An integrator of inspection equipment fits cameras and sensors to one site at a time: a plant, a bridge, a quarry. It needs an industrial quadcopter with propeller guards as the flying base. Two people carry it to the site in a car, make it ready by hand, and fly it outdoors close to walls, in dust and damp but not rain. Each site brings another payload, so the payload must be quick to change and see past the aircraft.

The maker builds 60 a year. It is a small aircraft workshop with machining, sheet and tube work, welding, 3D printing and electronics assembly, and with suppliers for castings, mouldings, composites, springs, coatings and circuit boards.

| Need | Target or limit |
|---|---|
| Payload | 3.2 kg, on four M3 screws in a 45 mm square |
| Payload supply | 22.2 V, 5 A |
| Room under the mount | 300 mm wide, 300 mm high |
| Pack, owned by the buyer | six-cell, 22.2 V, 12 Ah, 190 × 80 × 65 mm, 1.6 kg, XT90 plug |
| Peak electrical power | about 2.6 kW |
| Hover, landing with a fifth of the charge | 15 min with 1.2 kg; 10 min with 3.2 kg |
| Speed | 40 km/h against a 10 m/s wind |
| Held against a wall by a 10 m/s wind | blades stay clear of the guard |
| Mass without pack and payload | 2.8 kg |
| Height | 650 mm |
| Width in flight, guards on | 1,150 mm |
| Stowed footprint; pack, payload and guards off | 700 × 550 mm |
| Hard landing at full load | 3 g, flat along one side, with 20 N sideways |
| Works cost without pack | €4,000 |

# The design

**What the brief loads**

1. **Take-off mass.** I size for 8.0 kg: 3.2 for the craft, 1.6 for the pack and 3.2 of payload. That is 78.5 N, or 19.6 N a rotor in hover.
2. **Landing.** At 3 g one side takes 235 N.
3. **Wall.** A 10 m/s wind gives 60 Pa. On an estimated drag area of 0.18 m² it presses a guard to the wall with 11 N.

**Four large rotors that stow between the skids**

4. **Propellers.** Four of 16 inches (406 mm) stand on a 700 mm motor diagonal. Neighbouring motors are 495 apart, so the blade circles miss by 89. I expect 49 A in full-load hover with the payload switched off, which gives 12 × 0.8 / 49 h = 11.8 minutes. With 13-inch propellers the power rises by 16/13 and the time falls to about 9.5, under the limit. Eight rotors would survive a failure, but four more drives at about 255 g each add 1 kg.
5. **Arms that fold down.** Fixed arms, even without propellers, leave a frame about 600 square, too wide for 550. Arms swung sideways, fore and aft, reach 374 from the centre, so the craft is about 750 long. Folded down, they hang inside the skids' footprint of 610 × 470. The payload needs a tall craft anyway.
6. **Motors under the arm tips.** Slow intake air crosses the arm, not the fast wash, and the folded propellers lie on the inner side.
7. **Stack.** The antenna is on top, then electronics, pack and payload. The pack slides in from the nose, into an open cage 108 high with 110 between its posts, and is strapped to the tray.

**Thin aluminium instead of carbon**

8. **Material.** Plates, strips and tubes are 7075-T6 (71 GPa, yield about 500 MPa). A 25 × 1 carbon arm would be about a third stiffer and a tenth lighter than my 25 × 0.6 tube. But the aluminium arm bends only 36 × 0.164³ / (3 × 243) m = 0.2 mm at peak thrust, so the dearer composite buys little. The cost aim decides for aluminium.
9. **Plates.** The lid is 0.8 sheet. The bottom plate keeps 2 mm in two spars that join struts, posts and hinges, and the battery tray keeps it round its rim and posts. Most of the rest, the tray's wings included, is milled to 0.8.

**Drives**

10. **Torque.** A bought 400 rpm/V outrunner gives 0.024 N m/A: 0.49 N m at its rated 20.5 A and 0.72 at 30 A. Full-load hover needs 0.39. Peak thrust is about 36 N a rotor, 1.8 times the weight, and the motor's lower bearing carries it. Rated torque lifts 1.25 times the weight, a bank of 37° and 59 N of forward push. Flying at 40 km/h into the wind needs about 48 N on the same drag area.

**A fold that flight keeps shut**

11. **Stop.** The pivot lies 13 below the arm's axis. Thrust closes the socket on a bar 16 to 20 above the pivot: 36 × 204 / 18 = 410 N. The latch therefore carries only the arm's weight and landing shocks.
12. **Latch.** As the arm comes up, its hook pushes a sprung 4 mm pin down, and the pin rises again behind the hook. Red knobs at both ends push the pin down 4 mm.
13. **Drag.** Disc springs squeeze two nylon flanges for about 1 N m. The arm weighs 0.43 kg at 0.21 m, 0.88 N m, so an unlatched arm should stay put while new. Nylon creeps, and a loss of 12 % lets the arm sink: the drag must be tested over time, and the handbook must tell how to reset the pivot nut.
14. **Leads.** They pass 10.5 above the pivot, so the fold draws out 10.5 × 1.6 rad = 17 mm. One loose loop in the body gives it.

**A guard that must not bend into its own blade**

15. **Spokes.** The arc hangs 54 below the spokes, so a wall's push bends them down toward a blade about 34 below. Each spoke is a channel 8 × 3 with 0.6 and 1 mm walls, EI 0.56 N m². At 11 N three of them sink 8 to 9 mm. A flat strip of the same weight, 1.2 thick, would sink over 50 and meet the blade.
16. **Gaps between guards.** Elastic ties close them. Nylon keepers lock each hook, so a slack elastic can't free it.

**Legs around an open payload space**

17. **Frame.** Sloping struts and the tray's wings form a triangle at each knee. Legs splayed 15.5° leave 360 mm between the knees and 372 below the mount.
18. **Landing sums.** At the knee head's screws the moment is 235 × 0.114 + 20 × 0.394 = 35 N m. The 25 × 0.5 leg (Z 231 mm³) would take 152 MPa from all of it. The 16 × 0.5 skid, with 118 N on each end 200 from its tee, takes 258 MPa.
19. **Payload plate.** Four rubber isolators carry it. Two headed studs catch it after 3 mm if the rubber tears.

**Making 60 a year**

- Flat metal pieces: routed from sheet and anodised. Their outlines need no tooling; inner corners get radii for the cutter.
- Tubes: sawn from drawn stock. Arms, legs and skids are drilled in jigs, so the holes clock rotors and skids; the struts are only mitred.
- Hinge blocks, sockets, catches, clamps and knee heads: milled.
- Posts, spacers, plugs, knobs and mast foot: turned.
- Skid tees, liners and antenna seat: printed in nylon powder. At 120 tees a year a mould is hard to pay off.
- End walls: ABS, cut flat and bent hot.
- Bought: motors, propellers, speed controllers, avionics, isolators, straps, caps, connectors and screws.

**Wiring**

- The pack plugs into an anti-spark XT90 at the tail, rated 120 A peak.
- A board, its varnish not in the model yet, feeds four unfused arms, because a blown arm fuse would drop the craft. The avionics have a 3 A fuse and the payload outlet a 7 A one.
- Each arm carries a power pair and a signal lead inside its tube to a 40 A controller set to 30 A.

**Assembly and service**

1. Build each hinge aside, with its latch and drag set.
2. Fit shield, spacers, hinges and battery socket to the bottom plate.
3. Add struts and cage posts, then the board, the tray, and last knees, legs and skids.
4. Build each arm aside. Thread its plugs through the hinge, push the tube home and clamp it.
5. Fit avionics and walls; plug in the antenna with the lid held over the body, then close it.
6. Check motor directions, then fit propellers, straps and ties.

The lid opens the electronics. With its guard ties unhooked, its leads unplugged and their cable tie cut, an arm draws off once its two tube screws are out and the pinch screws are loose.

**Check against the brief**

The model below still lacks the wall sensors, hand fasteners, fixed payload nuts and protection from dust and damp named here; all hold up its release.

| Target | Verdict |
|---|---|
| Payload 3.2 kg, 45 mm square | lift and pattern met: peak thrust is 1.8 times the weight; the isolators' sag under 3.2 kg is to be tested |
| Payload supply | met: pack voltage, and a 7 A fuse for 5 A |
| Room under the mount | met: 360 wide, 372 high, for 300 each |
| Pack | met: 110 between posts for 80, 108 high for 65, tray 206 long for 190 |
| Peak power | met: 118 A × 22.2 V = 2.6 kW |
| Hover | to be tested: about 18 min and 12 min expected, but 15.6 and 10.7 if the payload draws its 5 A throughout. If the test falls short, mass must come off or the buyer be asked for a larger pack |
| Speed in wind | to be tested |
| Guard at a wall | to be tested: over 20 mm expected to remain if three spokes share the push, less if it comes at one end of the rim |
| Mass 2.8 kg | missed: about 3.2 kg, 14 % over, and more with the wall sensors and hand fasteners. Carbon arm tubes would save only a tenth of their own weight, so the buyer must be asked whether a heavier craft will do if it keeps the hover times |
| Height | met: 638 of 650 |
| Width | met: about 1,005 of 1,150 |
| Stowed footprint | met: 610 × 470 of 700 × 550 |
| Hard landing | to be tested: the knee cheeks' window bars come nearest to yield, at an estimated 400 MPa |
| Cost | not costed; aluminium stock, bought drives and no moulds serve it, but parts and hours must be priced against €4,000 |
| Made ready by hand | missed: the guards' bolts and locknuts take tools |
| Flown close to walls | missed: a gust can drive a guard in harder than the end of its rim may stand |
| Dust and damp | not shown: side walls and belly are open, so boards and plugs need coating or covers, then a trial |
| Payload quick to change | not shown: the mount's holes are plain, with 22 mm above them for nut or key; it needs fixed nuts and a timed change |
| Payload's view | open ahead, astern and down; legs cross it at the sides, so each camera's field must be drawn |

Still open:
- Losing one rotor loses the craft, and 8 kg from 10 m up strikes with 8 × 9.81 × 10 = 785 J. The handbook keeps everybody, the crew too, off all the ground it can fall on, reckoned from its height, its speed and the wind. The buyer must be asked whether the sites can be cleared so; if not, it must not fly there: from 10 m a parachute opens too late, and even eight rotors would hang on one pack and one flight controller.
- The guard fends off a wall at an estimated 0.4 m/s; it is no crash cage. A blow at one end of the rim allows less, so distance sensors must hold the craft near walls below the speed which that end is tested to stand, in gusts too. Still to be worked out are that speed, the sensors' range, their places clear of rotors and payload, and their inputs: the flight controller's eight signal ports and its CAN port are all taken.
- Guards and pack must come off before all four arms hang plumb. Each guard is held by three bolts with locknuts, so stowing and making ready take tools, not hands alone. Captive quarter-turn fasteners must replace them, tested against a wall's push and vibration. Their size and places are still to be worked out: the bolts stand 18 to 19 apart, which leaves fingers little room, and above the blades, where nothing may drop.
- A 3 g landing on a single skid end would bend the skid: 235 × 200 / 91.5 = 514 MPa. A 16 × 1 tube would take 282, for about 60 g more; the buyer must choose.
- Thin tube dents. The depth at which a tube must be replaced is to be worked out.
- Hovering rotors turn at roughly 70 to 90 Hz, where I expect some frame modes. The first craft gets a run-up test to find them, and every craft's flight controller a notch filter set to what the test finds. The filter only steadies the control; a part that shakes hard must be stiffened.

design.py (build123d, millimetres) builds the pieces and their assembly, and ends with product, the parts list, where each made piece names the folder of its shop programs. Its other words: bodies: what moves as one, the first standing still; joins: how the copies of a body hold; joints: a tree, each at 0 in the pose drawn; stops: copies that meet at the end of a range; springs: their two ends; cables: drawn only; order: each copy with the way it comes from, and how far; show: about six seconds of the product at work; bends: pressed aside as the other moves; carries: the load of its use; yearly: how many are made in a year; spec: the ratings, loads, sizes and flows of such a product; drives: what moves each axis; tools: tool points with their payload; balances: it walks, flies, swims or balances. Part 1 of 3:

FILE: design.py
"""Four-rotor work drone with hanging motors, folding arms and propeller guards. The nose points to -y."""

from math import asin, atan2, cos, degrees, hypot, radians, sin, sqrt, tan

from build123d import *


# Stock
PLATE, SHEET, MOUNT_T, COVER_T = 2, 0.8, 1.2, 0.6
BAY_DEPTH, BAY_ROUND = PLATE - SHEET, 3.5  # milled off the undersides of bottom plate and tray, between their spars
TUBE_D, ARM_BORE, LEG_BORE = 25, 23.8, 24  # drawn tube; the struts are of the legs' size
M3, M3_CLEAR, M3_DEPTH = 3, 3.2, 7.5
M3_DRILL, M3_DRILLED, LEAD_IN = 2.5, 9.5, 0.5
M3_FIT, CSK_D, SUNK_HEAD_D = 3.1, 5.8, 5.6  # a locating screw's hole; DIN 965
PIN_L, CLAMP_PIN, MAST_PIN, PIN_PLAY = 8, 2.5, 1.5, 0.1  # ISO 8752 spring pins

# Body
BOTTOM_Z, BODY_GAP = 509, 36
FLOOR_Z, BELLY_Z = BOTTOM_Z + PLATE, BOTTOM_Z + BAY_DEPTH
ARM_Z, TOP_Z = FLOOR_Z + BODY_GAP / 2, FLOOR_Z + BODY_GAP + SHEET
TIP_R, TIP_HALF, TIP_ROUND = 152, 21, 6
NOSE_Y, WAIST_X = 97, 86
SPACER_D = 6
SPACERS = [(x, y) for x in (-58, 58) for y in (-29, 29)] + [(-79, 0), (79, 0)]
WALL_INSET, WALL_HALF, WALL_TAB = 4, 64, (42, 56)  # along the wall's arc
SIDE_X, SIDE_HALF, SIDE_TAB = 72, 50, (22, 34)
WALL_PLAY = 0.4
TAB_SLOT, SIDE_SLOT, WALL_H = PLATE + WALL_PLAY, SHEET + WALL_PLAY, BODY_GAP - WALL_PLAY  # the walls never hold the plates apart
WALL_Z = FLOOR_Z + WALL_H / 2
BELLY_WINDOWS = [((0, 56), (34, 22)), ((0, -49), (52, 14))]  # centre, size; the belly is shut under the power board
SPAR, SCREW_PAD_D = [(28, 6), (52, 22), (52, TIP_R), (66, TIP_R), (66, 82), (82, 66)], 7  # one half of a spar under the bottom plate

# Arm hinge; x runs out along the arm from the body's centre, z from the arm's axis
ARM_ANGLES = [225, 315, 45, 135]  # rotors 1 to 4: front right, front left, rear left, rear right
DIHEDRAL = 1.5
FOLD = 90 + DIHEDRAL  # the folded arm hangs plumb
PIVOT_X, PIVOT_Z, PIVOT_D, KNUCKLE = 146, -13, 4, 5
PIVOT_PLAY, PIVOT_SHANK, PIVOT_L = 0.04, 32, 40  # a fitted screw in H7 bores, its thread outside the fork
BLOCK_X, BLOCK_END, BLOCK_W, FORK_W, BLOCK_FLOOR = 93, 151, 32, 20, 1.5
BLOCK_SCREWS = [(x, y) for x in (97, 127) for y in (-13, 13)]
BLOCK_WINDOW_AT, BLOCK_WINDOW, BLOCK_ROUND, BLOCK_CHAMFER = (112, 0.5), (24, 31), 4.5, 3
BLOCK_WAIST_X, BLOCK_WAIST, FLOOR_WINDOW_X, FLOOR_WINDOW = 113.5, (35, 13), 115, (32, 18)  # for lightness
EAR_T, EAR_Z, EAR_FOOT, EAR_ROUND = 2.5, 1, (7, -10), 6.5  # the fork widens above the pivot
BRIDGE_X, BRIDGE_TOP, BRIDGE_ROUND = 138, 7, 6.5
STOP_X, STOP_RELIEF, RELIEF_Z, RELIEF_H, RELIEF_ROUND = PIVOT_X - KNUCKLE, 0.3, -6.5, 19, 3.5
LIP_X, LIP_Z, LIP_PLAY = 137.5, -19.8, 0.2  # the folded socket stops on this lip, beyond the bottom plate's edge
WIRE_Z, WIRE_SLOT, WIRE_ROUND = -2.5, (14, 9), 3.5  # the leads fold round the pivot at a radius of 10.5
BUSH_WALL, LINER_L, LINER_PLAY, LINER_SETBACK = 1, 3.7, 0.2, 0.5
FLANGE_D, FLANGE_T, PIVOT_BUSH_D, PIVOT_BUSH_L = 9, 0.8, 5.5, 8
DRAG_D, DRAG_T, DRAG_FLAT, DRAG_STEM, DRAG_FLOAT = 12, 1, 4.9, 6, 0.5
DRAG_CHEEK, DRAG_END = FORK_W / 2 + DRAG_T + DRAG_FLOAT, BLOCK_W / 2 + DRAG_FLOAT
DISC_D, DISC_BORE, DISC_T, DISC_FREE, DISC_L = 10, 4.2, 0.6, 0.85, 0.66  # 500 N on two nylon flanges: 1 N m of drag, against 0.88 of the arm's weight
HEAD_W, HEAD_END, HEAD_TOP, HEAD_BOTTOM = FORK_W - 2 * FLANGE_T, 153, 11, PIVOT_Z - KNUCKLE
SLEEVE_D, SLEEVE_FLAT, SLEEVE_BORE, SLEEVE_END, SEAT_X = 28, 13.7, TUBE_D + 0.08, 186, 155
TUBE_X = SEAT_X + BUSH_WALL
LUG_W, LUG_Z, LUG_BLEND = 9, -19.5, 4.2
PINCH_X, PINCH_Z, PINCH_D, PINCH_CLEAR, PINCH_FACE = (170, 181), -16.4, 2.5, 2.7, 5
CROSS_X, CROSS_CLEAR = sum(PINCH_X) / 2, 3.6  # two short screws hold the tube: the upper fits the sleeve's crown, the lower leaves the slit free to close
ROOT_D, ROOT_L, ROOT_BOSS_D, ROOT_BOSS_R, ROOT_BOSS_ROUND = ARM_BORE - 0.3, 25.5, 8, (5.4, 10.9), 1  # the socket bush's spigot in the tube
INSERT_D, INSERT_L, INSERT_R, INSERT_HOLE_L = 4, 4, 11.55, 5  # M3 heat-set inserts, flush with the spigot
SLIT, SLIT_SAW, SLIT_X, SLIT_Z = 1, 32, 171, -26
LATCH_X, LATCH_Z, LATCH_D, LATCH_L, LATCH_SLOT, LATCH_TRAVEL = 135, 8, 4, 50, 4.1, 4
LATCH_SLOT_Z, LATCH_SLOT_L = LATCH_Z - LATCH_TRAVEL / 2, LATCH_D + LATCH_TRAVEL
KNOB_D, KNOB_L, KNOB_BORE, KNOB_CHAMFER, KNOB_Y = 9, 20, 4.05, 1, BLOCK_W / 2 + 0.5
KNOB_DEPTH = LATCH_L / 2 - KNOB_Y
SPRING_D, SPRING_WIRE, SPRING_COILS, SPRING_FREE, SPRING_L = 3, 0.4, 26, 25, 20  # the pair press with 5 N, and with 9 N at full travel
SPRING_HOLE, SPRING_Y, GRUB_D, GRUB_L, GRUB_THREAD = 3.3, 13, 4, 4, 5.5
SPRING_Z = LATCH_Z - LATCH_D / 2 - SPRING_L
CATCH_W, CATCH_T, CATCH_TAIL, CATCH_SCREW_Y, CATCH_ROUND = 16, 6, 160, 3.8, 2.1
CATCH_BITE, CATCH_PLAY, CATCH_NOSE, CATCH_TIP = 2, 0.05, 6, 0.5
CATCH_CREST = [(141, HEAD_TOP + CATCH_T), (133, 14.3), (127.5, 9.5)]  # it swings clear under the top plate
CATCH_SLOT, CATCH_RECESS, CATCH_THREAD, CATCH_DRILLED = (4.4, 3.4), (7.4, 14.4, 1.8), 6.75, 7.5

# Arm and motor mount
MOTOR_X, TUBE_END = 350, 383
CLAMP_X = (MOTOR_X - 28, MOTOR_X + 28)
CLAMP_L, CLAMP_H, CLAMP_T, CLAMP_GAP, CLAMP_BOLT = 38, 18, 5, 0.5, 15.5
CLAMP_EYE_D, CLAMP_EYES = 5.5, [(-9.7, 13.7), (9.7, 13.7)]  # for lightness
MOUNT_SIDE = [(-35, 21), (-18, 21), (0, 26), (18, 21)]  # one flank of both mount plates, from the motor's axis
COVER_EAR, COVER_NOTCH = (44, 24), 36
MOTOR_NOSE = [(48, 21), (67, 9)]
MOTOR_PCD, MOTOR_RELIEF = 25, 10  # 41 mm outrunner: four M3 on a 25 circle
ESC_X, ESC_SIZE = 319, (89, 10, 25)
PHASE_PITCH, PHASE_PIN, PHASE_SLEEVE, PHASE_WALL, PHASE_SLIT = 5, (3.5, 7), (4.5, 4), 0.4, 0.5  # 3.5 mm bullets
SINK_X, SINK_SIZE = 333, (34, 2, 23)
BAND_X, BAND_W, BAND_T = (329, 371), 3, 1
GROMMET_BORE, GROMMET_LIP, GROMMET_PLUG, RUBBER_GRIP = 14, 3, 6, 0.6

# Motor, a bought outrunner, shimmed and balanced by its maker
MOTOR_D, BASE_D, BASE_T = 48, 47, 4.5
COLLAR_D, BOSS_D, BOSS_PLAY, BOSS_BORE, BOSS_Z = 17, 15, 0.04, 9.5, -28
BASE_VENT_D, BASE_VENT_R, LEAD_SLOT, LEAD_SLOT_R = 11, 16, 9, 16
BEARING_D, BEARING_W, RACE_IN = 11, 4, 6  # 694ZZ
BEARING_SEAT = BEARING_D - 0.012  # N7
STATOR_D, STATOR_H, STATOR_Z, SLOTS, POLES = 41, 16, -8.5, 18, 24
YOKE_D, TOOTH_W, SHOE_W, SHOE_T = 20, 1.8, 5.4, 1
COIL_W, COIL_R, COIL_END = 4, (12.2, 18.8), 2
MAGNET_BORE, RING_BORE, RING_Z, RING_H = 41.5, 45.2, -7, 20.5
RIB_GROOVE, RIB_DEPTH, RIB_PITCH, RIB_COUNT = 1.5, 0.6, 4, 4
SPIGOT_D, SPIGOT_H, BELL_RECESS = RING_BORE - 0.04, 3, 42  # bonded; the magnets stop on its end
BELL_Z, BELL_RIM, BELL_CONE, PAD_D, PAD_Z = RING_Z - RING_H, 1.2, 6, 20, -35
BELL_VENT_D, BELL_VENT_R, BELL_VENTS = 8, 15.5, 6
SHIM_D, SHIM_T = 6, 0.5
SHAFT_D, SHAFT_SEAT, SHAFT_PILOT, SHAFT_TOP, SHAFT_BOTTOM = 4, 4.03, 3.96, 2.4, -38.5
CLIP_GROOVE, CLIP_D, CLIP_T = 3.2, 7, 0.6  # DIN 6799 3.2

# Propeller 16 x 5.4: two M3 screws 12 apart round a 4 pilot
PROP_R, HUB_D, HUB_T, PROP_SCREWS, PROP_WASHER_D = 203.2, 20, 4, 12, 19
PROP_ANGLES, PROP_SENSE = [-37, 35, -40, 49], [1, -1, 1, -1]  # 1: anticlockwise from above
PROP_PARK, PROP_DROOP = [-42, 15, -42, 15], 6  # blade to arm, so that neighbours miss each other when folded; the tips' drop at rest
BLADE = [  # radius, chord, twist, thickness, share of the chord ahead of the axis
    (5, 15, 0, 3.4, 0.45), (14, 16, 2, 3.4, 0.45), (26, 18, 9, 3.2, 0.45), (42, 29, 18, 3, 0.42), (62, 39, 19, 2.8, 0.4),
    (90, 40, 14, 2.5, 0.38), (120, 36, 10.5, 2.1, 0.38), (150, 30, 8.5, 1.7, 0.38), (175, 23, 7, 1.3, 0.36),
    (194, 14, 6.5, 1, 0.3), (PROP_R, 5, 6, 0.6, 0.1)]

# Guard
GUARD_R, POST_ANGLE, HOOK_ANGLE, STRIP_W = 252, 33.5, 38, 8
GUARD_POST_L, FAN_X, SPOKE_T, SPOKE_TIP = 54, 386, 3, 5
SPOKE_GROOVE, SPOKE_GROOVE_DEPTH, SPOKE_ROOTS = 6, 2.4, (13, 26, 13)  # a groove under each spoke, and where it starts
FAN_POCKET_X, FAN_POCKET = 393, (22, 10)  # under the web, between its bolts
FAN_HEEL, FAN_HALF, FAN_CROTCH = 381, 17, 9
FAN_BOLTS = [(391, -9), (391, 9), (408, 0)]  # 8 or more from every edge
SPOKE_Z = -CLAMP_H
HOOK_HOLE, TIE_WIRE, HOOK_R, HOOK_L, HOOK_PLAY = 2, 1, 1.5, 6, 0.1
KEEPER_W, KEEPER_L, KEEPER_JAW, KEEPER_NOSE, KEEPER_HEEL, KEEPER_BACK = 4, 16, 1.2, 2, 7, 8
KEEPER_BORE, KEEPER_THROAT, KEEPER_PLAY = 1.1, 0.6, 0.15
TIE_SLEEVE_D, TIE_NECK_D, TIE_SLEEVE_L, ELASTIC_D, ELASTIC_HALF = 4, 3, 16, 2, 65

# Battery cage: a bay of 190 x 80 x 65 for one six-cell 12,000 mAh pack, which is not fitted
TRAY_Z, TRAY_X, TRAY_Y = 401, 64, 103
WING_HALF, WING_BEND, WING_END, WING_TIP, WING_BLEND = 44, 160, 222, 28, 26
WING_WINDOW_X, WING_WINDOW = 151, (9, 24, 3)  # an opening at each strut's heel
TRAY_BAYS, WING_ROOT = [(50, 192), (102, 54)], 65  # the tray stays thick round its rim, strap slots and screws
CAGE_POSTS = [(x, y) for x in (-58, 58) for y in (-94, 94)]
STRAP_SLOT, STRAP_SLOT_X, STRAP_Y = (5, 46), (29, 40, 51), 66
STRAP_W, STRAP_T, LONG_STRAP_X = 22, 1.2, 4
CROSS_LOOP, LONG_LOOP = [(46, 26), (33, 51), (0, 58)], [(102, 38), (76, 70), (0, 78)]
BATTERY_PAD, PAD_T = (42, 44), 2
ISOLATORS = [(x, y) for x in (-38, 38) for y in (-34, 34)]
ISOLATOR_D, ISOLATOR_L, ISOLATOR_THREAD = 12, 21, 6
PAYLOAD_D, PAYLOAD_SQUARE, PAYLOAD_EYE, PAYLOAD_HOLE, PAYLOAD_HOLE_AT = 146, 45, 46, 14, (28, 53)
STUD_X, STUD_HOLE, STUD_DROP, STUD_HEAD = 55, 9, 3, (14, 2)
STUD_L = ISOLATOR_L + SHEET + STUD_DROP

# Landing gear
STRUT_X, STRUT_SLOPE = 48, 40
HEEL_ROW, TOE_ROW, STRUT_SCREW_Y = -12, 2, 5  # on a plug's level face, x toward its toe
STRUT_SCREWS = [(HEEL_ROW, -STRUT_SCREW_Y), (TOE_ROW, -STRUT_SCREW_Y), (TOE_ROW, STRUT_SCREW_Y), (HEEL_ROW, STRUT_SCREW_Y)]
STRUT_L = (BOTTOM_Z - TRAY_Z) / sin(radians(STRUT_SLOPE))
STRUT_FOOT_X = STRUT_X + STRUT_L * cos(radians(STRUT_SLOPE))
PLUG_D, PLUG_L, PLUG_HOLLOW, PLUG_THREAD, PLUG_DRILLED = LEG_BORE - 0.3, 26, (22, 10), 6.75, 7.5  # bonded over 12 at its heel
PLUG_POCKET_X, PLUG_POCKET = 4.3, (11, 19)  # for lightness, between the screws
SKID_X, SKID_D, SKID_BORE, SKID_SPAN, CAP_D, CAP_DEPTH = 293, 16, 15, 470, 24, 14
SKID_Z = CAP_D / 2
SKID_L = SKID_SPAN - CAP_D + 2 * (CAP_DEPTH - sqrt(CAP_D**2 - SKID_D**2) / 2)
SPLAY, KNEE_X = 15.5, 199.5
KNEE_UP = (SKID_X - KNEE_X) / sin(radians(SPLAY))  # along the leg, from the skid's axis
KNEE_Z = SKID_Z + KNEE_UP * cos(radians(SPLAY))
CHEEK_HALF, CHEEK_L, CHEEK_WINDOW, KNEE_CLAMPS = 19.5, 65, 14.5, (8, 60)
KNEE_WINDOW = [(11.5, 31), (-11.5, 11), (-11.5, -6), (11.5, 0.3)]
KNEE_EYE = (-8, 18.5)
KNEE_T, KNEE_BOLT, KNEE_BAR, KNEE_SPINE, KNEE_ROUND = 8, 14.5, 7, 14, 4.5
KNEE_SCREWS = [(7, -3.5), (7, 3.5)]
TONGUE_L, TONGUE_W, TONGUE_ROUND = 27, 22, 8  # from the inner bolt to the strut's heel
KEEL_T, KEEL_X, KEEL_ROUND = 12, (-27, 2), 2  # the knee head's depth where the leg's bending is greatest
TEE_SEAT, TEE_TOP, TEE_D, TEE_COLLAR, TEE_SLEEVE_D, TEE_SLEEVE_L = 13, 38, 32, 9, 21, 46
TEE_LUG, TEE_PINCH, TEE_SLIT, TEE_BOLT_Y, TEE_BOLT_SEAT, PRINT_PLAY = 14, 19.5, 1.5, 17, 9.8, 0.2
LEG_BOLT_Z, LEG_BOLT_SEAT, BOLT_SEAT_D = 21, 15, 8
LEG_L = KNEE_UP - KNEE_CLAMPS[0] + CLAMP_T / 2 + 2 - TEE_SEAT
LEG_PIN_Z = KNEE_UP - KNEE_CLAMPS[1]

# Antenna
MAST_Y, MAST_D, MAST_L, MAST_SEAT = -62, 4, 65, 7
FOOT_D, FOOT_FLANGE, FOOT_NECK, FOOT_H = 15, 3, 9, 18
PUCK_D, PUCK_H, PUCK_RIM, PUCK_CROWN, SEAT_T, SEAT_BOSS, SEAT_BOSS_H = 48, 11, 2, 20, 2.5, 8, 10
GLAND_D, GLAND_L = 5, 4
FOOT_PIN_X, MAST_PIN_END = 5.75, 3.5
LEAD_HOLE, LEAD_HOLE_X, PUCK_LEAD, PUCK_LEAD_Y, MAST_BAND_Z = (17, 5), 18, 3, -9, (578, 597)
MAST_Z = TOP_Z + FOOT_H - MAST_SEAT
PUCK_Z = MAST_Z + MAST_L + 1 + SEAT_T

# Avionics
BOARD_FLAT, BOARD_T, STACK_D, STACK_LOW, STACK_HIGH = 39, 1.6, 5, 3, 6
STACK_X, STACK_Y = 23, 34
BOARD_Z = FLOOR_Z + STACK_LOW
DECK_Z = BOARD_Z + BOARD_T + STACK_HIGH
FEED_R, FEED_SIZE, FEED_PITCH, FEED_PIN, FEED_HOLE, FEED_NOSE, FEED_GRIP = 28, (13, 10, 5), 5, 2, 2.1, 6, 9  # XT30
MAIN_PITCH, MAIN_HOLE, MAIN_SIZE, MAIN_Y, MAIN_EAR = 11, 4, (23, 24, 11), 74, (15.5, 6)  # XT90
MAIN_PADS = [(MAIN_PITCH / 2, 4), (-MAIN_PITCH / 2, 4)]  # plus, minus
AUX_AT, OUTLET_AT, OUTLET_L, OUTLET_HOLE = (11, -28), (-12, -27), 10, (12, 7, 2)  # XT30 sockets for the power module and the payload
SHIELD_T, SHIELD_FLAT = 0.5, BOARD_FLAT + 1
PILOT_SIZE, PORT_X, PORT_DEPTH, SIGNAL_PLUG = (32, 46, 19), (-11, -3.5, 3.5, 11), 6, (2.5, 14, 7.6)
CAN_PLUG, CAN_PORT_Y = (14, 2.5, 10.2), -10
PILOT_Z = DECK_Z + PLATE + PAD_T
POWER_SIZE, POWER_AT, PLUG_GRIP = (40, 28, 10), (0, -74), 0.04
RECEIVER_SIZE, RECEIVER_AT = (20, 34, 9), (-30, 73)
AERIAL_D, AERIAL_BORE, AERIAL_L, AERIAL_SEAT, AERIAL_BOSS = 3, 1.8, 70, 10, 6
AERIAL_X, AERIAL_DROP, AERIAL_SPREAD, AERIAL_DIP = 6, 7, 45, 35
ANCHOR_AT, ANCHOR_BASE, ANCHOR_SADDLE, ANCHOR_ROOF = (62, 2), (12.5, 12.5, 1.5), (6, 8, 5.5), 4
FEED_LEAD, SIGNAL_LEAD, COAX = 3.2, 2, 1.2
LAMP_SIZE, LAMP_AT, LAMP_LENS = (22, 8, 22), (32, 86), 9

ON_FLOOR, HANGING = (Align.CENTER, Align.CENTER, Align.MIN), (Align.CENTER, Align.CENTER, Align.MAX)
FROM_END = (Align.MIN, Align.CENTER, Align.CENTER)


def polar(r, angle):
    return r * cos(radians(angle)), r * sin(radians(angle))


def turned(x, y, angle):
    c, s = polar(1, angle)
    return x * c - y * s, x * s + y * c


def both_sides(points):
    """An outline from its flank at +y."""
    return [(x, -y) for x, y in points] + points[::-1]


CORNER_NEAR, CORNER_FAR = turned(TIP_R, TIP_HALF, 45)
NOSE_R = (CORNER_NEAR**2 + (CORNER_FAR - NOSE_Y) ** 2) / (2 * (CORNER_FAR - NOSE_Y))
WALL_R, WALL_CENTRE = NOSE_R + WALL_INSET, NOSE_Y + NOSE_R
LAMP_ON_WALL = WALL_R * asin(LAMP_AT[0] / WALL_R)
STACK = [(STACK_X, 0), (0, STACK_Y), (-STACK_X, 0), (0, -STACK_Y)]
MAIN_SCREWS = [(s * MAIN_EAR[0], MAIN_Y + MAIN_EAR[1]) for s in (-1, 1)]
STUDS = [(-STUD_X, 0), (STUD_X, 0)]
CLAMP_BOLTS = [(x - MOTOR_X, s * CLAMP_BOLT) for x in CLAMP_X for s in (-1, 1)]
MOTOR_SCREWS = [polar(MOTOR_PCD / 2, 45 + 90 * k) for k in range(4)]
BASE_VENTS = [polar(BASE_VENT_R, a) for a in (-90, 0, 90)]
PLATE_VENTS = [polar(BASE_VENT_R, 90 * k) for k in range(4)]
GUARD_POSTS = [(MOTOR_X + polar(GUARD_R, a)[0], polar(GUARD_R, a)[1]) for a in (-POST_ANGLE, 0, POST_ANGLE)]
SPOKE_ANGLES = [degrees(atan2(y, x - FAN_X)) for x, y in GUARD_POSTS]
ARC_Z = SPOKE_Z - GUARD_POST_L
FEED_Z = BOARD_Z + BOARD_T + FEED_SIZE[2] / 2


# ---------------------------------------------------------------- frames


def corner(k):
    return Pos(0, 0, ARM_Z) * Rot(0, 0, ARM_ANGLES[k])


def arm(k):
    return corner(k) * Pos(PIVOT_X, 0, PIVOT_Z) * Rot(0, -DIHEDRAL, 0) * Pos(-PIVOT_X, 0, -PIVOT_Z)


def motor(k):
    return arm(k) * Pos(MOTOR_X, 0, -CLAMP_H - MOUNT_T)


def rotor(k):
    return motor(k) * Rot(0, 0, PROP_ANGLES[k] - ARM_ANGLES[k])


def side(s):
    return Rot(0, 0, 180 * s)


def leg(s):
    """From the skid's centre, z up the leg."""
    return Pos((1 - 2 * s) * SKID_X, 0, SKID_Z) * Rot(0, (2 * s - 1) * SPLAY, 0)


def strut(s):
    """From the strut's foot on the tray, z up the strut."""
    return side(s) * Pos(STRUT_FOOT_X, 0, TRAY_Z) * Rot(0, STRUT_SLOPE - 90, 0)


HOOK = (arm(2) * Pos(MOTOR_X + polar(GUARD_R, HOOK_ANGLE)[0], polar(GUARD_R, HOOK_ANGLE)[1], ARC_Z)).position
HOOK_SHIFT = (HOOK_HOLE - TIE_WIRE) / 2 - HOOK_PLAY  # the hook bears on the near side of its hole
TIE_L = round(HOOK.X - HOOK_SHIFT - ELASTIC_HALF, 2)


def tie(k):
    """From the middle of the tie that joins the guards of arm k and the next."""
    return Rot(0, 0, ARM_ANGLES[k] - 45) * Pos(0, HOOK.Y, HOOK.Z + HOOK_R)


def hook(k, s):
    """From the bend of one of that tie's two wires, x along the wire."""
    return tie(k) * side(s) * Pos(-ELASTIC_HALF - TIE_L, 0)


def hand(k):
    """The side of arm k on which its signal lead comes from the flight controller."""
    return 1 - 2 * (k % 2)


def anchor(k):
    """Where the leads of arm k are tied to the floor."""
    return corner(k) * Pos(ANCHOR_AT[0], hand(k) * ANCHOR_AT[1], -BODY_GAP / 2)


def aerial(s):
    """From the middle of the aerial holder's top to the root of an aerial, z along it."""
    way = 2 * s - 1
    return Pos(way * AERIAL_X, 0, -AERIAL_DROP) * Rot(0, 0, -way * AERIAL_SPREAD) * Rot(-90 - AERIAL_DIP, 0, 0)


FEEDS = [Rot(0, 0, a) * Pos(FEED_R, 0, FEED_Z) for a in ARM_ANGLES] + [Pos(*AUX_AT, FEED_Z) * Rot(0, 0, -90)]
TAIL = Pos(0, MAIN_Y + MAIN_EAR[1], BELLY_Z)


# ---------------------------------------------------------------- body


def body_outline(tip):
    near, far = CORNER_NEAR, CORNER_FAR
    with BuildSketch() as outline:
        with BuildLine():
            for s in (1, -1):
                ThreePointArc((s * near, s * far), (0, s * NOSE_Y), (-s * near, s * far))
                ThreePointArc((s * far, s * near), (s * WAIST_X, 0), (s * far, -s * near))
                Line((s * near, s * far), (s * far, s * near))
                Line((-s * near, s * far), (-s * far, s * near))
        make_face()
        if tip < TIP_R:
            Rectangle(2 * tip, 2 * tip, rotation=45, mode=Mode.INTERSECT)
        fillet(outline.vertices(), TIP_ROUND)
        for s in (1, -1):
            for t in (1, -1):
                first, last = (degrees(t * along / WALL_R) - 90 * s for along in WALL_TAB)
                with BuildLine(mode=Mode.PRIVATE) as tab:
                    CenterArc((0, s * WALL_CENTRE), WALL_R, first, last - first)
                SlotArc(tab.edge(), TAB_SLOT, mode=Mode.SUBTRACT)
        with GridLocations(2 * SIDE_X, sum(SIDE_TAB), 2, 2):
            SlotCenterToCenter(SIDE_TAB[1] - SIDE_TAB[0], SIDE_SLOT, rotation=90, mode=Mode.SUBTRACT)
        with Locations(SPACERS + [turned(x, y, a) for a in ARM_ANGLES for x, y in BLOCK_SCREWS]):
            Circle(M3_CLEAR / 2, mode=Mode.SUBTRACT)
    return outline.sketch


def make_top_plate():
    with BuildPart() as plate:
        extrude(body_outline(TIP_R), SHEET)
        with BuildSketch():
            with Locations((-LEAD_HOLE_X, MAST_Y), (LEAD_HOLE_X, MAST_Y)):
                SlotOverall(*LEAD_HOLE)
            with Locations((0, MAST_Y)):
                Circle(M3_CLEAR / 2)
            with Locations((-FOOT_PIN_X, MAST_Y)):
                Circle((MAST_PIN + PIN_PLAY) / 2)
        extrude(amount=SHEET, mode=Mode.SUBTRACT)
    return plate.part


def belly_relief():
    """Leaves two spars, which join struts, cage posts and spacers to the hinge blocks, and a pad under each block's outer screws"""
    with BuildSketch() as relief:
        Rectangle(2 * CORNER_FAR, 2 * CORNER_FAR)
        for angle in (0, 180):
            Polygon(*both_sides(SPAR)[::-1], align=None, rotation=angle, mode=Mode.SUBTRACT)
        fillet(relief.vertices(), BAY_ROUND)
        with Locations([turned(x, y, a) for a in ARM_ANGLES for x, y in BLOCK_SCREWS[2:]]):
            Circle(SCREW_PAD_D / 2, mode=Mode.SUBTRACT)
    return relief.sketch


def make_bottom_plate():
    with BuildPart() as plate:
        extrude(body_outline(LIP_X - LIP_PLAY), PLATE)
        with BuildSketch():
            with Locations(OUTLET_AT):
                RectangleRounded(*OUTLET_HOLE)
            with Locations(CAGE_POSTS + STACK + MAIN_SCREWS):
                Circle(M3_CLEAR / 2)
            with Locations([(s * (STRUT_X - x), y) for s in (1, -1) for x, y in STRUT_SCREWS]):
                Circle(M3_CLEAR / 2)
            for centre, window in BELLY_WINDOWS:
                with Locations(centre):
                    RectangleRounded(*window, 6)
        extrude(amount=PLATE, mode=Mode.SUBTRACT)
        extrude(belly_relief(), BAY_DEPTH, mode=Mode.SUBTRACT)
    return plate.part


def wall_strip(first, last):
    """The end wall's plan between two lengths along its arc; the wall's middle is the origin."""
    with BuildSketch() as strip:
        with BuildLine():
            arcs = [CenterArc((0, WALL_R), WALL_R + s * PLATE / 2, degrees(first / WALL_R) - 90, degrees((last - first) / WALL_R)) for s in (1, -1)]
            Line(arcs[0] @ 0, arcs[1] @ 0)
            Line(arcs[0] @ 1, arcs[1] @ 1)
        make_face()
    return strip.sketch


def make_front_wall():
    with BuildPart() as wall:
        extrude(wall_strip(-WALL_HALF, WALL_HALF), WALL_H / 2, both=True)
        extrude(wall_strip(*WALL_TAB), WALL_H / 2 + PLATE, both=True)
        extrude(wall_strip(-WALL_TAB[1], -WALL_TAB[0]), WALL_H / 2 + PLATE, both=True)
    return wall.part


def make_rear_wall():
    """With a notch for the battery socket and a window for the status lamp"""
    with BuildPart() as wall:
        add(make_front_wall())
        with Locations((0, 0, -WALL_H / 2)):
            Box(MAIN_SIZE[0] + 1, 4 * PLATE, MAIN_SIZE[2] + 1, align=ON_FLOOR, mode=Mode.SUBTRACT)
        with Locations(Pos(0, WALL_R, (LAMP_SIZE[2] - WALL_H) / 2) * Rot(0, 0, degrees(LAMP_ON_WALL / WALL_R)) * Pos(0, -WALL_R)):
            Cylinder(LAMP_LENS / 2 + 1, 4 * PLATE, rotation=(90, 0, 0), mode=Mode.SUBTRACT)
    return wall.part


def make_side_wall():
    with BuildPart() as wall:
        with BuildSketch():
            Rectangle(2 * SIDE_HALF, WALL_H)
            with GridLocations(sum(SIDE_TAB), 0, 2, 1):
                Rectangle(SIDE_TAB[1] - SIDE_TAB[0], WALL_H + 2 * PLATE)
            roots = [(s * x, t * WALL_H / 2) for s in (1, -1) for t in (1, -1) for x in (SIDE_TAB[0] - 1.1, SIDE_TAB[1] + 1.1)]
            with Locations(roots):  # reliefs, so that the shoulders seat
                Circle(1.1, mode=Mode.SUBTRACT)
            with GridLocations(31, 0, 3, 1):
                RectangleRounded(26, 28, 5, mode=Mode.SUBTRACT)
        extrude(amount=SHEET)
    return wall.part


def pillar(length):
    """A round pillar, tapped M3 at both ends."""
    with BuildPart() as part:
        Cylinder(SPACER_D / 2, length, align=ON_FLOOR)
        chamfer(part.edges().filter_by(GeomType.CIRCLE), 0.3)
        with Locations(Pos(0, 0, length), Rot(180, 0, 0)):
            Cylinder(M3 / 2, M3_DEPTH, align=HANGING, mode=Mode.SUBTRACT)
            Cylinder(M3_DRILL / 2, M3_DRILLED, align=HANGING, mode=Mode.SUBTRACT)
    return part.part


def make_body_spacer():
    return pillar(BODY_GAP)


def make_cage_post():
    return pillar(BOTTOM_Z - TRAY_Z)


def make_guard_post():
    return pillar(GUARD_POST_L)


def ring(outside, bore, length):
    with BuildPart() as part:
        with BuildSketch():
            Circle(outside / 2)
            Circle(bore / 2, mode=Mode.SUBTRACT)
        extrude(amount=length)
    return part.part


def block(size, radius):
    """A box with round upright edges, standing on z = 0."""
    with BuildPart() as part:
        with BuildSketch():
            RectangleRounded(size[0], size[1], radius)
        extrude(amount=size[2])
    return part.part


# ---------------------------------------------------------------- arm hinge


def wire_slot(less=0):
    """The leads' way through bridge and socket, wide enough for an XT30 plug when lined."""
    with BuildSketch() as slot:
        RectangleRounded(WIRE_SLOT[0] - 2 * less, WIRE_SLOT[1] - 2 * less, WIRE_ROUND - less)
    return slot.sketch


def fork_mouth():
    """The fork above the pivot, seen along the arm: a funnel for the socket's flanges."""
    wide = BLOCK_W / 2 - EAR_T
    flank = [EAR_FOOT, (wide, EAR_Z), (wide, BODY_GAP)]
    with BuildSketch() as mouth:
        Polygon(*flank, *[(-y, z) for y, z in flank[::-1]], align=None)
        fillet(mouth.vertices().group_by(Axis.Y)[1], EAR_ROUND)
    return mouth.sketch


def make_hinge_block():
    """A fork between the body's plates. Thrust presses the socket on the bar of its bridge."""
    top = BODY_GAP / 2
    with BuildPart() as fork:
        with BuildSketch(Plane.XZ) as flank:
            Polygon((BLOCK_X, -top), (LIP_X, -top), (LIP_X, LIP_Z), (BLOCK_END, LIP_Z), (BLOCK_END, top), (BLOCK_X, top), align=None)
            chamfer(flank.vertices().group_by(Axis.X)[-1], BLOCK_CHAMFER)
        extrude(amount=BLOCK_W / 2, both=True)
        with BuildSketch(Plane.XY.offset(BLOCK_FLOOR - top)):  # cable channel
            with Locations((BRIDGE_X, 0)):
                RectangleRounded(2 * (BRIDGE_X - BLOCK_X), FORK_W, BRIDGE_ROUND, align=(Align.MAX, Align.CENTER))
        extrude(amount=BODY_GAP, mode=Mode.SUBTRACT)
        with Locations((BLOCK_X, 0, BRIDGE_TOP)):  # room for the catch
            Box(BLOCK_END - BLOCK_X, FORK_W, top, align=(Align.MIN, Align.CENTER, Align.MIN), mode=Mode.SUBTRACT)
        with Locations((STOP_X, -FORK_W / 2, 0)):  # the fork, wider on one side by the drag pad
            Box(BLOCK_END - STOP_X, FORK_W / 2 + DRAG_CHEEK, 2 * BODY_GAP, align=(Align.MIN, Align.MIN, Align.CENTER), mode=Mode.SUBTRACT)
        extrude(Plane.YZ.offset(STOP_X) * fork_mouth(), BLOCK_END - STOP_X, mode=Mode.SUBTRACT)
        with BuildSketch(Plane.XY.offset(-top)):
            with Locations((FLOOR_WINDOW_X, 0)):
                RectangleRounded(*FLOOR_WINDOW, BRIDGE_ROUND)
        extrude(amount=BLOCK_FLOOR, mode=Mode.SUBTRACT)
        with BuildSketch(Plane.YZ.offset(BLOCK_X)):  # lead-in for the socket
            with Locations((0, top)):
                Trapezoid(FORK_W + 2 * LEAD_IN, LEAD_IN, 45, rotation=180, align=(Align.CENTER, Align.MIN))
        extrude(amount=BLOCK_END - BLOCK_X, mode=Mode.SUBTRACT)
        with BuildSketch(Plane.YZ.offset(STOP_X)):  # the knuckle turns clear between the two stops
            with Locations((0, RELIEF_Z)):
                RectangleRounded(FORK_W, RELIEF_H, RELIEF_ROUND)
        extrude(amount=-STOP_RELIEF, mode=Mode.SUBTRACT)
        extrude(Plane.YZ.offset(STOP_X) * Pos(0, WIRE_Z) * wire_slot(), BRIDGE_X - BRIDGE_ROUND - STOP_X, mode=Mode.SUBTRACT)
        with BuildSketch(Plane.XZ):
            with Locations(BLOCK_WINDOW_AT):
                RectangleRounded(*BLOCK_WINDOW, BLOCK_ROUND)
            with Locations((BLOCK_WAIST_X, 0)):
                RectangleRounded(*BLOCK_WAIST, BLOCK_ROUND)
            with Locations((LATCH_X, LATCH_SLOT_Z)):
                SlotOverall(LATCH_SLOT_L, LATCH_SLOT, rotation=90)
            with Locations((PIVOT_X, PIVOT_Z)):
                Circle(PIVOT_D / 2)
        extrude(amount=BLOCK_W, both=True, mode=Mode.SUBTRACT)
        with Locations(Pos(PIVOT_X, 0, PIVOT_Z) * Rot(-90, 0, 0)):
            Cylinder(DRAG_STEM / 2, BLOCK_W, align=ON_FLOOR, mode=Mode.SUBTRACT)
        with Locations((LATCH_X, SPRING_Y, -top), (LATCH_X, -SPRING_Y, -top)):  # the springs go in from below, behind grub screws
            Cylinder(SPRING_HOLE / 2, top + LATCH_SLOT_Z, align=ON_FLOOR, mode=Mode.SUBTRACT)
            Cylinder(GRUB_D / 2, GRUB_THREAD, align=ON_FLOOR, mode=Mode.SUBTRACT)
        with Locations([Pos(x, y) * Rot(a, 0, 0) * Pos(0, 0, top) for x, y in BLOCK_SCREWS for a in (0, 180)]):
            Cylinder(M3 / 2, M3_DEPTH, align=HANGING, mode=Mode.SUBTRACT)
            Cylinder(M3_DRILL / 2, M3_DRILLED, align=HANGING, mode=Mode.SUBTRACT)
    return fork.part


def make_hinge_bush():
    """Lines the slot in the bridge, so that the wires don't chafe"""
    with BuildPart() as bush:
        extrude(wire_slot(LINER_PLAY / 2), -LINER_L)
        extrude(wire_slot(BUSH_WALL), -LINER_L, mode=Mode.SUBTRACT)
    return bush.part


def make_socket_bush():
    """Lines the socket's head and the tube's root; the tube traps its flange on the seat, where z = 0. The tube's two screws end in the inserts of its
    blind bosses, so they clamp wall on wall, and no metal stands in the leads' way"""
    neck, (near, far) = SEAT_X - STOP_X - LINER_SETBACK, ROOT_BOSS_R
    screws = [Pos(0, 0, CROSS_X - SEAT_X) * Rot(a, 0, 0) for a in (90, -90)]
    with BuildPart() as bush:
        Cylinder(ROOT_D / 2, ROOT_L, align=ON_FLOOR)
        chamfer(bush.edges().sort_by(Axis.Z)[-1], LEAD_IN)
        Hole(ROOT_D / 2 - BUSH_WALL)
        with Locations(screws), Locations((0, 0, near)):
            Cylinder(ROOT_BOSS_D / 2, far - near, align=ON_FLOOR)
        fillet(bush.edges().filter_by(GeomType.CIRCLE).filter_by(lambda e: abs(e.radius - ROOT_BOSS_D / 2) < 0.01), ROOT_BOSS_ROUND)
        with Locations(screws), Locations((0, 0, INSERT_R - INSERT_HOLE_L)):
            Cylinder(INSERT_D / 2, ROOT_D / 2, align=ON_FLOOR, mode=Mode.SUBTRACT)
        Cylinder((TUBE_D - LINER_PLAY) / 2, BUSH_WALL, align=ON_FLOOR)
        extrude(Pos(0, WIRE_Z) * wire_slot(LINER_PLAY / 2), -neck)
        with BuildSketch(Plane.XY.offset(BUSH_WALL)):
            with Locations((0, WIRE_Z)):
                add(wire_slot(BUSH_WALL))
        extrude(amount=-neck - BUSH_WALL, mode=Mode.SUBTRACT)
    return bush.part


def make_pivot_bush():
    """Its flange is the hinge's friction face"""
    with BuildPart() as bush:
        Cylinder(FLANGE_D / 2, FLANGE_T, align=ON_FLOOR)
        Cylinder((PIVOT_BUSH_D + PLUG_GRIP) / 2, PIVOT_BUSH_L - FLANGE_T, align=HANGING)
        chamfer(bush.edges().sort_by(Axis.Z)[0], 0.3)
        Hole(PIVOT_D / 2)
    return bush.part


def make_drag_pad():
    """Slides in one cheek, so that the disc springs squeeze the socket and not the fork; its flat lies on the bridge and keeps it from turning"""
    with BuildPart() as pad:
        Cylinder(DRAG_D / 2, DRAG_T, align=ON_FLOOR)
        Cylinder((DRAG_STEM - PIVOT_PLAY) / 2, DRAG_END - FORK_W / 2, align=ON_FLOOR)
        rims = pad.edges().filter_by(GeomType.CIRCLE).sort_by(Axis.Z)
        chamfer([rims[0], rims[-1]], 0.3)
        with Locations((-DRAG_FLAT, 0)):
            Box(DRAG_D, DRAG_D, DRAG_D, align=(Align.MAX, Align.CENTER, Align.CENTER), mode=Mode.SUBTRACT)
        Hole(PIVOT_D / 2)
    return pad.part


def make_disc_spring():
    """Drawn as it sits"""
    with BuildPart() as disc:
        with BuildSketch(Plane.XZ):
            Polygon((DISC_BORE / 2, 0), (DISC_D / 2, DISC_L - DISC_T), (DISC_D / 2, DISC_L), (DISC_BORE / 2, DISC_T), align=None)
        revolve(axis=Axis.Z)
    return disc.part


def sleeve_section():
    """The socket's sleeve, its pinch lug and the flat for the upper screw's head, seen along the arm."""
    with BuildSketch() as section:
        Circle(SLEEVE_D / 2)
        Rectangle(LUG_W, -LUG_Z, align=(Align.CENTER, Align.MAX))
        fillet([v for v in section.vertices() if abs(abs(v.X) - LUG_W / 2) < 0.01 and v.Y > LUG_Z + 1], LUG_BLEND)
        with Locations((0, SLEEVE_FLAT)):
            Rectangle(SLEEVE_D, SLEEVE_D, align=(Align.CENTER, Align.MIN), mode=Mode.SUBTRACT)
    return section.sketch


def head_profile():
    """The socket's head, seen from the side. Its back leans by the dihedral, and stands upright on the stop."""
    heel = (PIVOT_X + polar(KNUCKLE, 180 - DIHEDRAL)[0], PIVOT_Z + polar(KNUCKLE, 180 - DIHEDRAL)[1])
    crest = (heel[0] + (HEAD_TOP - heel[1]) * tan(radians(DIHEDRAL)), HEAD_TOP)
    with BuildSketch() as profile:
        with BuildLine():
            Polyline((PIVOT_X, HEAD_BOTTOM), (HEAD_END, HEAD_BOTTOM), (HEAD_END, HEAD_TOP), crest, heel)
            RadiusArc(heel, (PIVOT_X, HEAD_BOTTOM), -KNUCKLE)
        make_face()
    return profile.sketch


def make_arm_socket():
    with BuildPart() as socket:
        extrude(Plane.YZ.offset(HEAD_END) * sleeve_section(), SLEEVE_END - HEAD_END)
        extrude(Plane.XZ * head_profile(), HEAD_W / 2, both=True)
        with Locations(Plane.YZ.offset(SLEEVE_END)):
            Cylinder(SLEEVE_BORE / 2, SLEEVE_END - SEAT_X, align=HANGING, mode=Mode.SUBTRACT)
            Cone(SLEEVE_BORE / 2, SLEEVE_BORE / 2 + 0.3, 0.3, align=HANGING, mode=Mode.SUBTRACT)
        extrude(Plane.YZ.offset(SEAT_X) * Pos(0, WIRE_Z) * wire_slot(), STOP_X - SEAT_X, mode=Mode.SUBTRACT)
        with Locations((CROSS_X, 0)):
            Hole(M3_FIT / 2)
            Cylinder(CROSS_CLEAR / 2, -LUG_Z, align=HANGING, mode=Mode.SUBTRACT)
        with BuildSketch(Plane.XZ):
            with Locations((SLIT_X - SLIT_SAW / 2, SLIT_Z)):
                SlotOverall(2 * SLIT_SAW, SLIT_SAW, align=(Align.MIN, Align.CENTER))
        extrude(amount=SLIT / 2, both=True, mode=Mode.SUBTRACT)
        with Locations(Plane.XZ):
            with Locations((PIVOT_X, PIVOT_Z)):
                Cylinder(PIVOT_BUSH_D / 2, SLEEVE_D, mode=Mode.SUBTRACT)
            with Locations([(x, PINCH_Z) for x in PINCH_X]):
                Cylinder(PINCH_D / 2, SLEEVE_D, mode=Mode.SUBTRACT)
                Cylinder(PINCH_CLEAR / 2, SLEEVE_D, align=ON_FLOOR, mode=Mode.SUBTRACT)
            with Locations([(x, PINCH_Z, LUG_W / 2) for x in PINCH_X]):
                Cylinder(PINCH_FACE / 2, SLEEVE_D, align=ON_FLOOR, mode=Mode.SUBTRACT)
        with Locations((PIVOT_X, CATCH_SCREW_Y, HEAD_TOP), (PIVOT_X, -CATCH_SCREW_Y, HEAD_TOP)):
            Cylinder(M3 / 2, CATCH_THREAD, align=HANGING, mode=Mode.SUBTRACT)
            Cylinder(M3_DRILL / 2, CATCH_DRILLED, align=HANGING, mode=Mode.SUBTRACT)
    return socket.part


def on_arm(x, z):
    """A point of the hinge block's side view, as the locked arm sees it."""
    along, up = turned(x - PIVOT_X, z - PIVOT_Z, -DIHEDRAL)
    return PIVOT_X + along, PIVOT_Z + up

def make_catch():
    """A hook. Its sole meets the latch pin 17 degrees off the pin's way and pushes it down as the arm comes up. Its face lies along that way, so
    the arm's weight neither opens nor wedges the latch. It is set against the pin on its slots. Its nose is"""
    face, sole = LATCH_X - LATCH_D / 2 - CATCH_PLAY, LATCH_Z - CATCH_BITE
    tip, nose = on_arm(face, sole), on_arm(face - CATCH_NOSE, sole)
    root = (tip[0] + (HEAD_TOP - tip[1]) * tan(radians(DIHEDRAL)), HEAD_TOP)
    top, step = HEAD_TOP + CATCH_T, (HEAD_END - 2.2, SLEEVE_D / 2 + 0.3)
    with BuildPart() as catch:
        with BuildSketch() as profile:
            Polygon(tip, root, (step[0], HEAD_TOP), step, (CATCH_TAIL, step[1]), (CATCH_TAIL - 1.5, top), *CATCH_CREST, nose, align=None)
            for corner_at, radius in ((root, CATCH_ROUND), (step, CATCH_ROUND), (tip, CATCH_TIP)):
                fillet(profile.vertices().sort_by_distance(corner_at)[0], radius)
        extrude(amount=CATCH_W / 2, both=True)
        crown = Plane.XZ.offset(-top).shift_origin((PIVOT_X, top, 0))
        with BuildSketch(crown):
            RectangleRounded(*CATCH_RECESS[:2], CATCH_ROUND)
        extrude(amount=CATCH_RECESS[2], mode=Mode.SUBTRACT)
        with BuildSketch(crown):
            with GridLocations(0, 2 * CATCH_SCREW_Y, 1, 2):
                SlotOverall(*CATCH_SLOT)
        extrude(amount=CATCH_T, mode=Mode.SUBTRACT)
    return catch.part


def make_latch_knob():
    """Stands out past the top plate's edge, under a fingertip."""
    with BuildPart() as knob:
        Cylinder(KNOB_D / 2, KNOB_L, align=ON_FLOOR)
        chamfer(knob.edges().sort_by(Axis.Z)[-1], KNOB_CHAMFER)
        Cylinder(KNOB_BORE / 2, KNOB_DEPTH, align=ON_FLOOR, mode=Mode.SUBTRACT)
        Cone(KNOB_BORE / 2 + 0.3, KNOB_BORE / 2, 0.3, align=ON_FLOOR, mode=Mode.SUBTRACT)
    return knob.part


def make_latch_spring():
    return ring(SPRING_D, SPRING_D - 2 * SPRING_WIRE, SPRING_L)


# ---------------------------------------------------------------- arm and mount


def make_arm_tube():
    """The socket's screws and the mount's pin lie in one plane, which sets the rotor upright"""
    with BuildPart() as tube:
        add(ring(TUBE_D, ARM_BORE, TUBE_END - TUBE_X))
        with Locations(Pos(0, 0, CROSS_X - TUBE_X) * Rot(-90, 0, 0)):
            Hole(M3_FIT / 2)
        with Locations(Pos(0, 0, CLAMP_X[0] - TUBE_X) * Rot(-90, 0, 0)):
            Cylinder((CLAMP_PIN + PIN_PLAY) / 2, TUBE_D, align=ON_FLOOR, mode=Mode.SUBTRACT)
    return tube.part


def make_tube_clamp():
    """Half of a split clamp, for the motor mounts and the knees. On each tube one half carries a pin in its crown"""
    with BuildPart() as clamp:
        with BuildSketch():
            with Locations((0, CLAMP_GAP / 2)):
                Rectangle(CLAMP_L, CLAMP_H - CLAMP_GAP / 2, align=(Align.CENTER, Align.MIN))
            Circle(TUBE_D / 2, mode=Mode.SUBTRACT)
            with Locations(CLAMP_EYES):
                Circle(CLAMP_EYE_D / 2, mode=Mode.SUBTRACT)
        extrude(amount=CLAMP_T / 2, both=True)
        with Locations((CLAMP_BOLT, 0), (-CLAMP_BOLT, 0)):
            Cylinder(M3_CLEAR / 2, 2 * CLAMP_H, rotation=(90, 0, 0), mode=Mode.SUBTRACT)
        Cylinder(CLAMP_PIN / 2, 2 * CLAMP_H, rotation=(90, 0, 0), mode=Mode.SUBTRACT)
    return clamp.part


def mount_plate(thickness, nose, holes=(), vents=()):
    with BuildPart() as plate:
        with BuildSketch() as outline:
            Polygon(*both_sides(MOUNT_SIDE + nose), align=None)
            fillet([v for v in outline.vertices() if v.X == MOUNT_SIDE[0][0] or v.X > MOUNT_SIDE[-1][0]], 2.5)
            fillet([v for v in outline.vertices() if abs(v.X) < 0.01], 24)
            with Locations(*CLAMP_BOLTS, *MOTOR_SCREWS, *holes):
                Circle(M3_CLEAR / 2, mode=Mode.SUBTRACT)
            Circle(MOTOR_RELIEF / 2, mode=Mode.SUBTRACT)
            for vent in vents:
                with Locations(vent):
                    Circle(BASE_VENT_D / 2, mode=Mode.SUBTRACT)
        extrude(amount=thickness)
    return plate.part


def make_motor_plate():
    """Open over the vents and the lead slot of the motor's base, so that air passes the windings"""
    return mount_plate(MOUNT_T, MOTOR_NOSE, [(x - MOTOR_X, y) for x, y in FAN_BOLTS], PLATE_VENTS)


def make_mount_cover():
    return mount_plate(COVER_T, [(CLAMP_X[1] - MOTOR_X + 3, MOUNT_SIDE[0][1]), COVER_EAR, (COVER_NOTCH, 8)])


def make_tube_grommet():
    with BuildPart() as grommet:
        Cylinder(TUBE_D / 2, GROMMET_LIP, align=ON_FLOOR)
        fillet(grommet.edges().sort_by(Axis.Z)[-1], 2)
        Cylinder((ARM_BORE + RUBBER_GRIP) / 2, GROMMET_PLUG, align=HANGING)
        Hole(GROMMET_BORE / 2)
    return grommet.part


def make_speed_controller():
    with BuildPart() as case:
        Box(*ESC_SIZE, align=(Align.MIN, Align.MAX, Align.CENTER))
        fillet(case.edges().filter_by(Axis.X).group_by(Axis.Y)[0], 1)
        with Locations([Pos(0, -ESC_SIZE[1] / 2, i * PHASE_PITCH) * Rot(0, 90, 0) for i in (-1, 0, 1)]):
            Cylinder(PHASE_PIN[0] / 2, PHASE_PIN[1], align=ON_FLOOR, mode=Mode.SUBTRACT)
    return case.part


def make_phase_plug():
    """A hollow pin, slit into four springy leaves"""
    with BuildPart() as plug:
        Cylinder((PHASE_PIN[0] + PLUG_GRIP) / 2, PHASE_PIN[1], align=ON_FLOOR)
        chamfer(plug.edges().sort_by(Axis.Z)[-1], PHASE_WALL / 2)
        Cylinder(PHASE_PIN[0] / 2 - PHASE_WALL, PHASE_PIN[1], align=ON_FLOOR, mode=Mode.SUBTRACT)
        with PolarLocations(0, 2, angular_range=180):
            Box(PHASE_SLEEVE[0], PHASE_SLIT, PHASE_PIN[1], align=ON_FLOOR, mode=Mode.SUBTRACT)
        Cylinder(PHASE_SLEEVE[0] / 2, PHASE_SLEEVE[1], align=HANGING)
    return plug.part


def make_controller_sink():
    with BuildPart() as sink:
        Box(*SINK_SIZE, align=(Align.MIN, Align.MAX, Align.CENTER))
        fillet(sink.edges().filter_by(Axis.Y), 2)
    return sink.part


def make_controller_band():
    """A cable tie round the arm tube and the speed controller."""
    reach = CLAMP_L / 2 + ESC_SIZE[1]
    with BuildPart() as band:
        with BuildSketch():
            for grow, mode in ((BAND_T, Mode.ADD), (0, Mode.SUBTRACT)):
                Circle(TUBE_D / 2 + grow, mode=mode)
                Rectangle(reach + grow, TUBE_D + 2 * grow, align=(Align.MAX, Align.CENTER), mode=mode)
            with Locations((-reach + 2, -TUBE_D / 2 - BAND_T - 1.5)):  # its head
                Rectangle(5, 3)
        extrude(amount=BAND_W / 2, both=True)
    return band.part


# ---------------------------------------------------------------- motor and propeller


def make_motor_base():
    with BuildPart() as base:
        Cylinder(BASE_D / 2, BASE_T, align=HANGING)
        Cylinder(COLLAR_D / 2, -STATOR_Z, align=HANGING)
        Cylinder((BOSS_D - BOSS_PLAY) / 2, -BOSS_Z, align=HANGING)
        chamfer(base.edges().sort_by(Axis.Z)[0], 0.3)
        Hole(BOSS_BORE / 2)
        with Locations(Pos(), Pos(0, 0, BOSS_Z) * Rot(180, 0, 0)):
            Cylinder(BEARING_SEAT / 2, BEARING_W, align=HANGING, mode=Mode.SUBTRACT)
            Cone(BEARING_SEAT / 2, BEARING_SEAT / 2 + 0.3, 0.3, align=HANGING, mode=Mode.SUBTRACT)
        with BuildSketch():
            with Locations(MOTOR_SCREWS):
                Circle(M3 / 2)
            with Locations(BASE_VENTS):
                Circle(BASE_VENT_D / 2)
            with Locations((-LEAD_SLOT_R - BASE_D / 4, 0)):  # way out for the phase wires
                SlotCenterToCenter(BASE_D / 2, LEAD_SLOT)
        extrude(amount=-BASE_T, mode=Mode.SUBTRACT)
    return base.part


def make_stator_core():
    with BuildPart() as core:
        with BuildSketch():
            Circle(YOKE_D / 2)
            with PolarLocations(0, SLOTS):
                Rectangle(STATOR_D / 2 - SHOE_T / 2, TOOTH_W, align=(Align.MIN, Align.CENTER))
            with PolarLocations(STATOR_D / 2, SLOTS):
                Rectangle(2 * SHOE_T, SHOE_W)
            Circle(STATOR_D / 2, mode=Mode.INTERSECT)
            Circle(BOSS_D / 2, mode=Mode.SUBTRACT)
        extrude(amount=-STATOR_H)
    return core.part


def make_stator_winding():
    """Eighteen coils, their ring of links, and the sleeve where the three phases leave."""
    inner, outer = COIL_R
    with BuildPart() as winding:
        with Locations((0, 0, -STATOR_H / 2)), PolarLocations((inner + outer) / 2, SLOTS):
            Box(outer - inner, COIL_W, STATOR_H + 2 * COIL_END)
            Box(outer - inner, TOOTH_W, STATOR_H, mode=Mode.SUBTRACT)
        with BuildSketch(Plane.XY.offset(COIL_END - 1)):
            Circle(LEAD_SLOT_R + 1.5)
            Circle(LEAD_SLOT_R - 1.5, mode=Mode.SUBTRACT)
        extrude(amount=1.5)
        with Locations((-LEAD_SLOT_R, 0, COIL_END)):
            Box(2.5, LEAD_SLOT - 1.5, -STATOR_Z - COIL_END - 1.5, align=ON_FLOOR)
    return winding.part


def make_flux_ring():
    with BuildPart() as flux:
        Cylinder(MOTOR_D / 2, RING_H, align=HANGING)
        for k in range(RIB_COUNT):
            with Locations((0, 0, -RIB_PITCH * (k + 1))):
                Cylinder(MOTOR_D / 2, RIB_GROOVE, mode=Mode.SUBTRACT)
                Cylinder(MOTOR_D / 2 - RIB_DEPTH, RIB_GROOVE)
        Hole(RING_BORE / 2)
        with Locations((0, 0, -RING_H)):  # lead-in for the bell
            Cone(RING_BORE / 2 + 0.3, RING_BORE / 2, 0.3, align=ON_FLOOR, mode=Mode.SUBTRACT)
    return flux.part


def make_magnet_ring():
    """Twenty-four arc magnets, drawn as one ring"""
    with BuildPart() as magnets:
        with BuildSketch():
            Circle(RING_BORE / 2 - 0.03)
            Circle(MAGNET_BORE / 2, mode=Mode.SUBTRACT)
            with PolarLocations(MAGNET_BORE / 2, POLES):
                Rectangle(2, 0.8, mode=Mode.SUBTRACT)
        extrude(amount=-STATOR_H)
    return magnets.part


def make_bell():
    """z = 0 is the shoulder that meets the flux ring."""
    floor, pad = BOSS_Z - SHIM_T - BELL_Z, PAD_Z - BELL_Z
    with BuildPart() as bell:
        with BuildSketch(Plane.XZ):
            Polygon((SHAFT_D / 2, pad), (PAD_D / 2, pad), (PAD_D / 2, -BELL_CONE), (MOTOR_D / 2, -BELL_RIM), (MOTOR_D / 2, 0), (SPIGOT_D / 2, 0),
                    (SPIGOT_D / 2, SPIGOT_H), (BELL_RECESS / 2, SPIGOT_H), (BELL_RECESS / 2, floor), (SHAFT_D / 2, floor), align=None)
        revolve(axis=Axis.Z)
        with PolarLocations(BELL_VENT_R, BELL_VENTS, 30):
            Hole(BELL_VENT_D / 2)
        with GridLocations(PROP_SCREWS, 0, 2, 1):
            Hole(M3 / 2)
    return bell.part


def make_motor_shaft():
    with BuildPart() as shaft:
        with Locations((0, 0, SHAFT_TOP)):
            Cylinder(SHAFT_D / 2, SHAFT_TOP - BOSS_Z + SHIM_T, align=HANGING)
        with Locations((0, 0, PAD_Z)):
            Cylinder(SHAFT_SEAT / 2, BOSS_Z - SHIM_T - PAD_Z, align=ON_FLOOR)
            Cylinder(SHAFT_PILOT / 2, PAD_Z - SHAFT_BOTTOM, align=HANGING)
        circles = shaft.edges().filter_by(GeomType.CIRCLE).sort_by(Axis.Z)
        chamfer([circles[0], circles[-1]], 0.3)
        with Locations((0, 0, SHIM_T)):
            Cylinder(SHAFT_D / 2, CLIP_T + 0.05, align=ON_FLOOR, mode=Mode.SUBTRACT)
            Cylinder(CLIP_GROOVE / 2, CLIP_T + 0.05, align=ON_FLOOR)
    return shaft.part


def make_e_clip():
    with BuildPart() as clip:
        with BuildSketch():
            Circle(CLIP_D / 2)
            Circle(CLIP_GROOVE / 2, mode=Mode.SUBTRACT)
            Rectangle(CLIP_D, CLIP_GROOVE - 0.5, align=(Align.MIN, Align.CENTER), mode=Mode.SUBTRACT)
        extrude(amount=CLIP_T)
    return clip.part


def aerofoil(chord, twist, thickness, ahead, sense):
    """A cambered section whose leading edge lies toward sense."""
    stations, fullness = (0, 0.05, 0.15, 0.35, 0.6, 0.8, 1), (0, 0.55, 0.86, 1, 0.82, 0.52, 0.14)
    camber = 0.035 * chord * min(twist / 6, 1)
    flanks = [[turned((ahead - s) * chord, 4 * camber * s * (1 - s) + way * f * thickness / 2, twist) for s, f in zip(stations, fullness)] for way in (1, -1)]
    upper, lower = ([(sense * u, v) for u, v in flank] for flank in flanks)
    with BuildSketch() as section:
        with BuildLine():
            Spline(upper)
            Line(upper[-1], lower[-1])
            Spline(lower[::-1])
        make_face()
    return section.sketch


def propeller(sense):
    """One-piece carbon propeller; z = 0 is the middle of its hub."""
    with BuildPart() as prop:
        blade = loft([Pos(0, 0, -PROP_DROOP * (r / PROP_R) ** 2 * (r > HUB_D)) * (Plane.YZ.offset(r) * aerofoil(*section, sense)) for r, *section in BLADE], mode=Mode.PRIVATE)
        Cylinder(HUB_D / 2, HUB_T, rotation=(0, 0, 90))
        with PolarLocations(0, 2):
            add(blade)
        Hole(SHAFT_D / 2)
        with GridLocations(PROP_SCREWS, 0, 2, 1):
            Hole(M3_CLEAR / 2)
    return prop.part


def make_propeller_washer():
    with BuildPart() as washer:
        with BuildSketch():
            Circle(PROP_WASHER_D / 2)
            with GridLocations(PROP_SCREWS, 0, 2, 1):
                Circle(M3_CLEAR / 2, mode=Mode.SUBTRACT)
        extrude(amount=PLATE)
    return washer.part
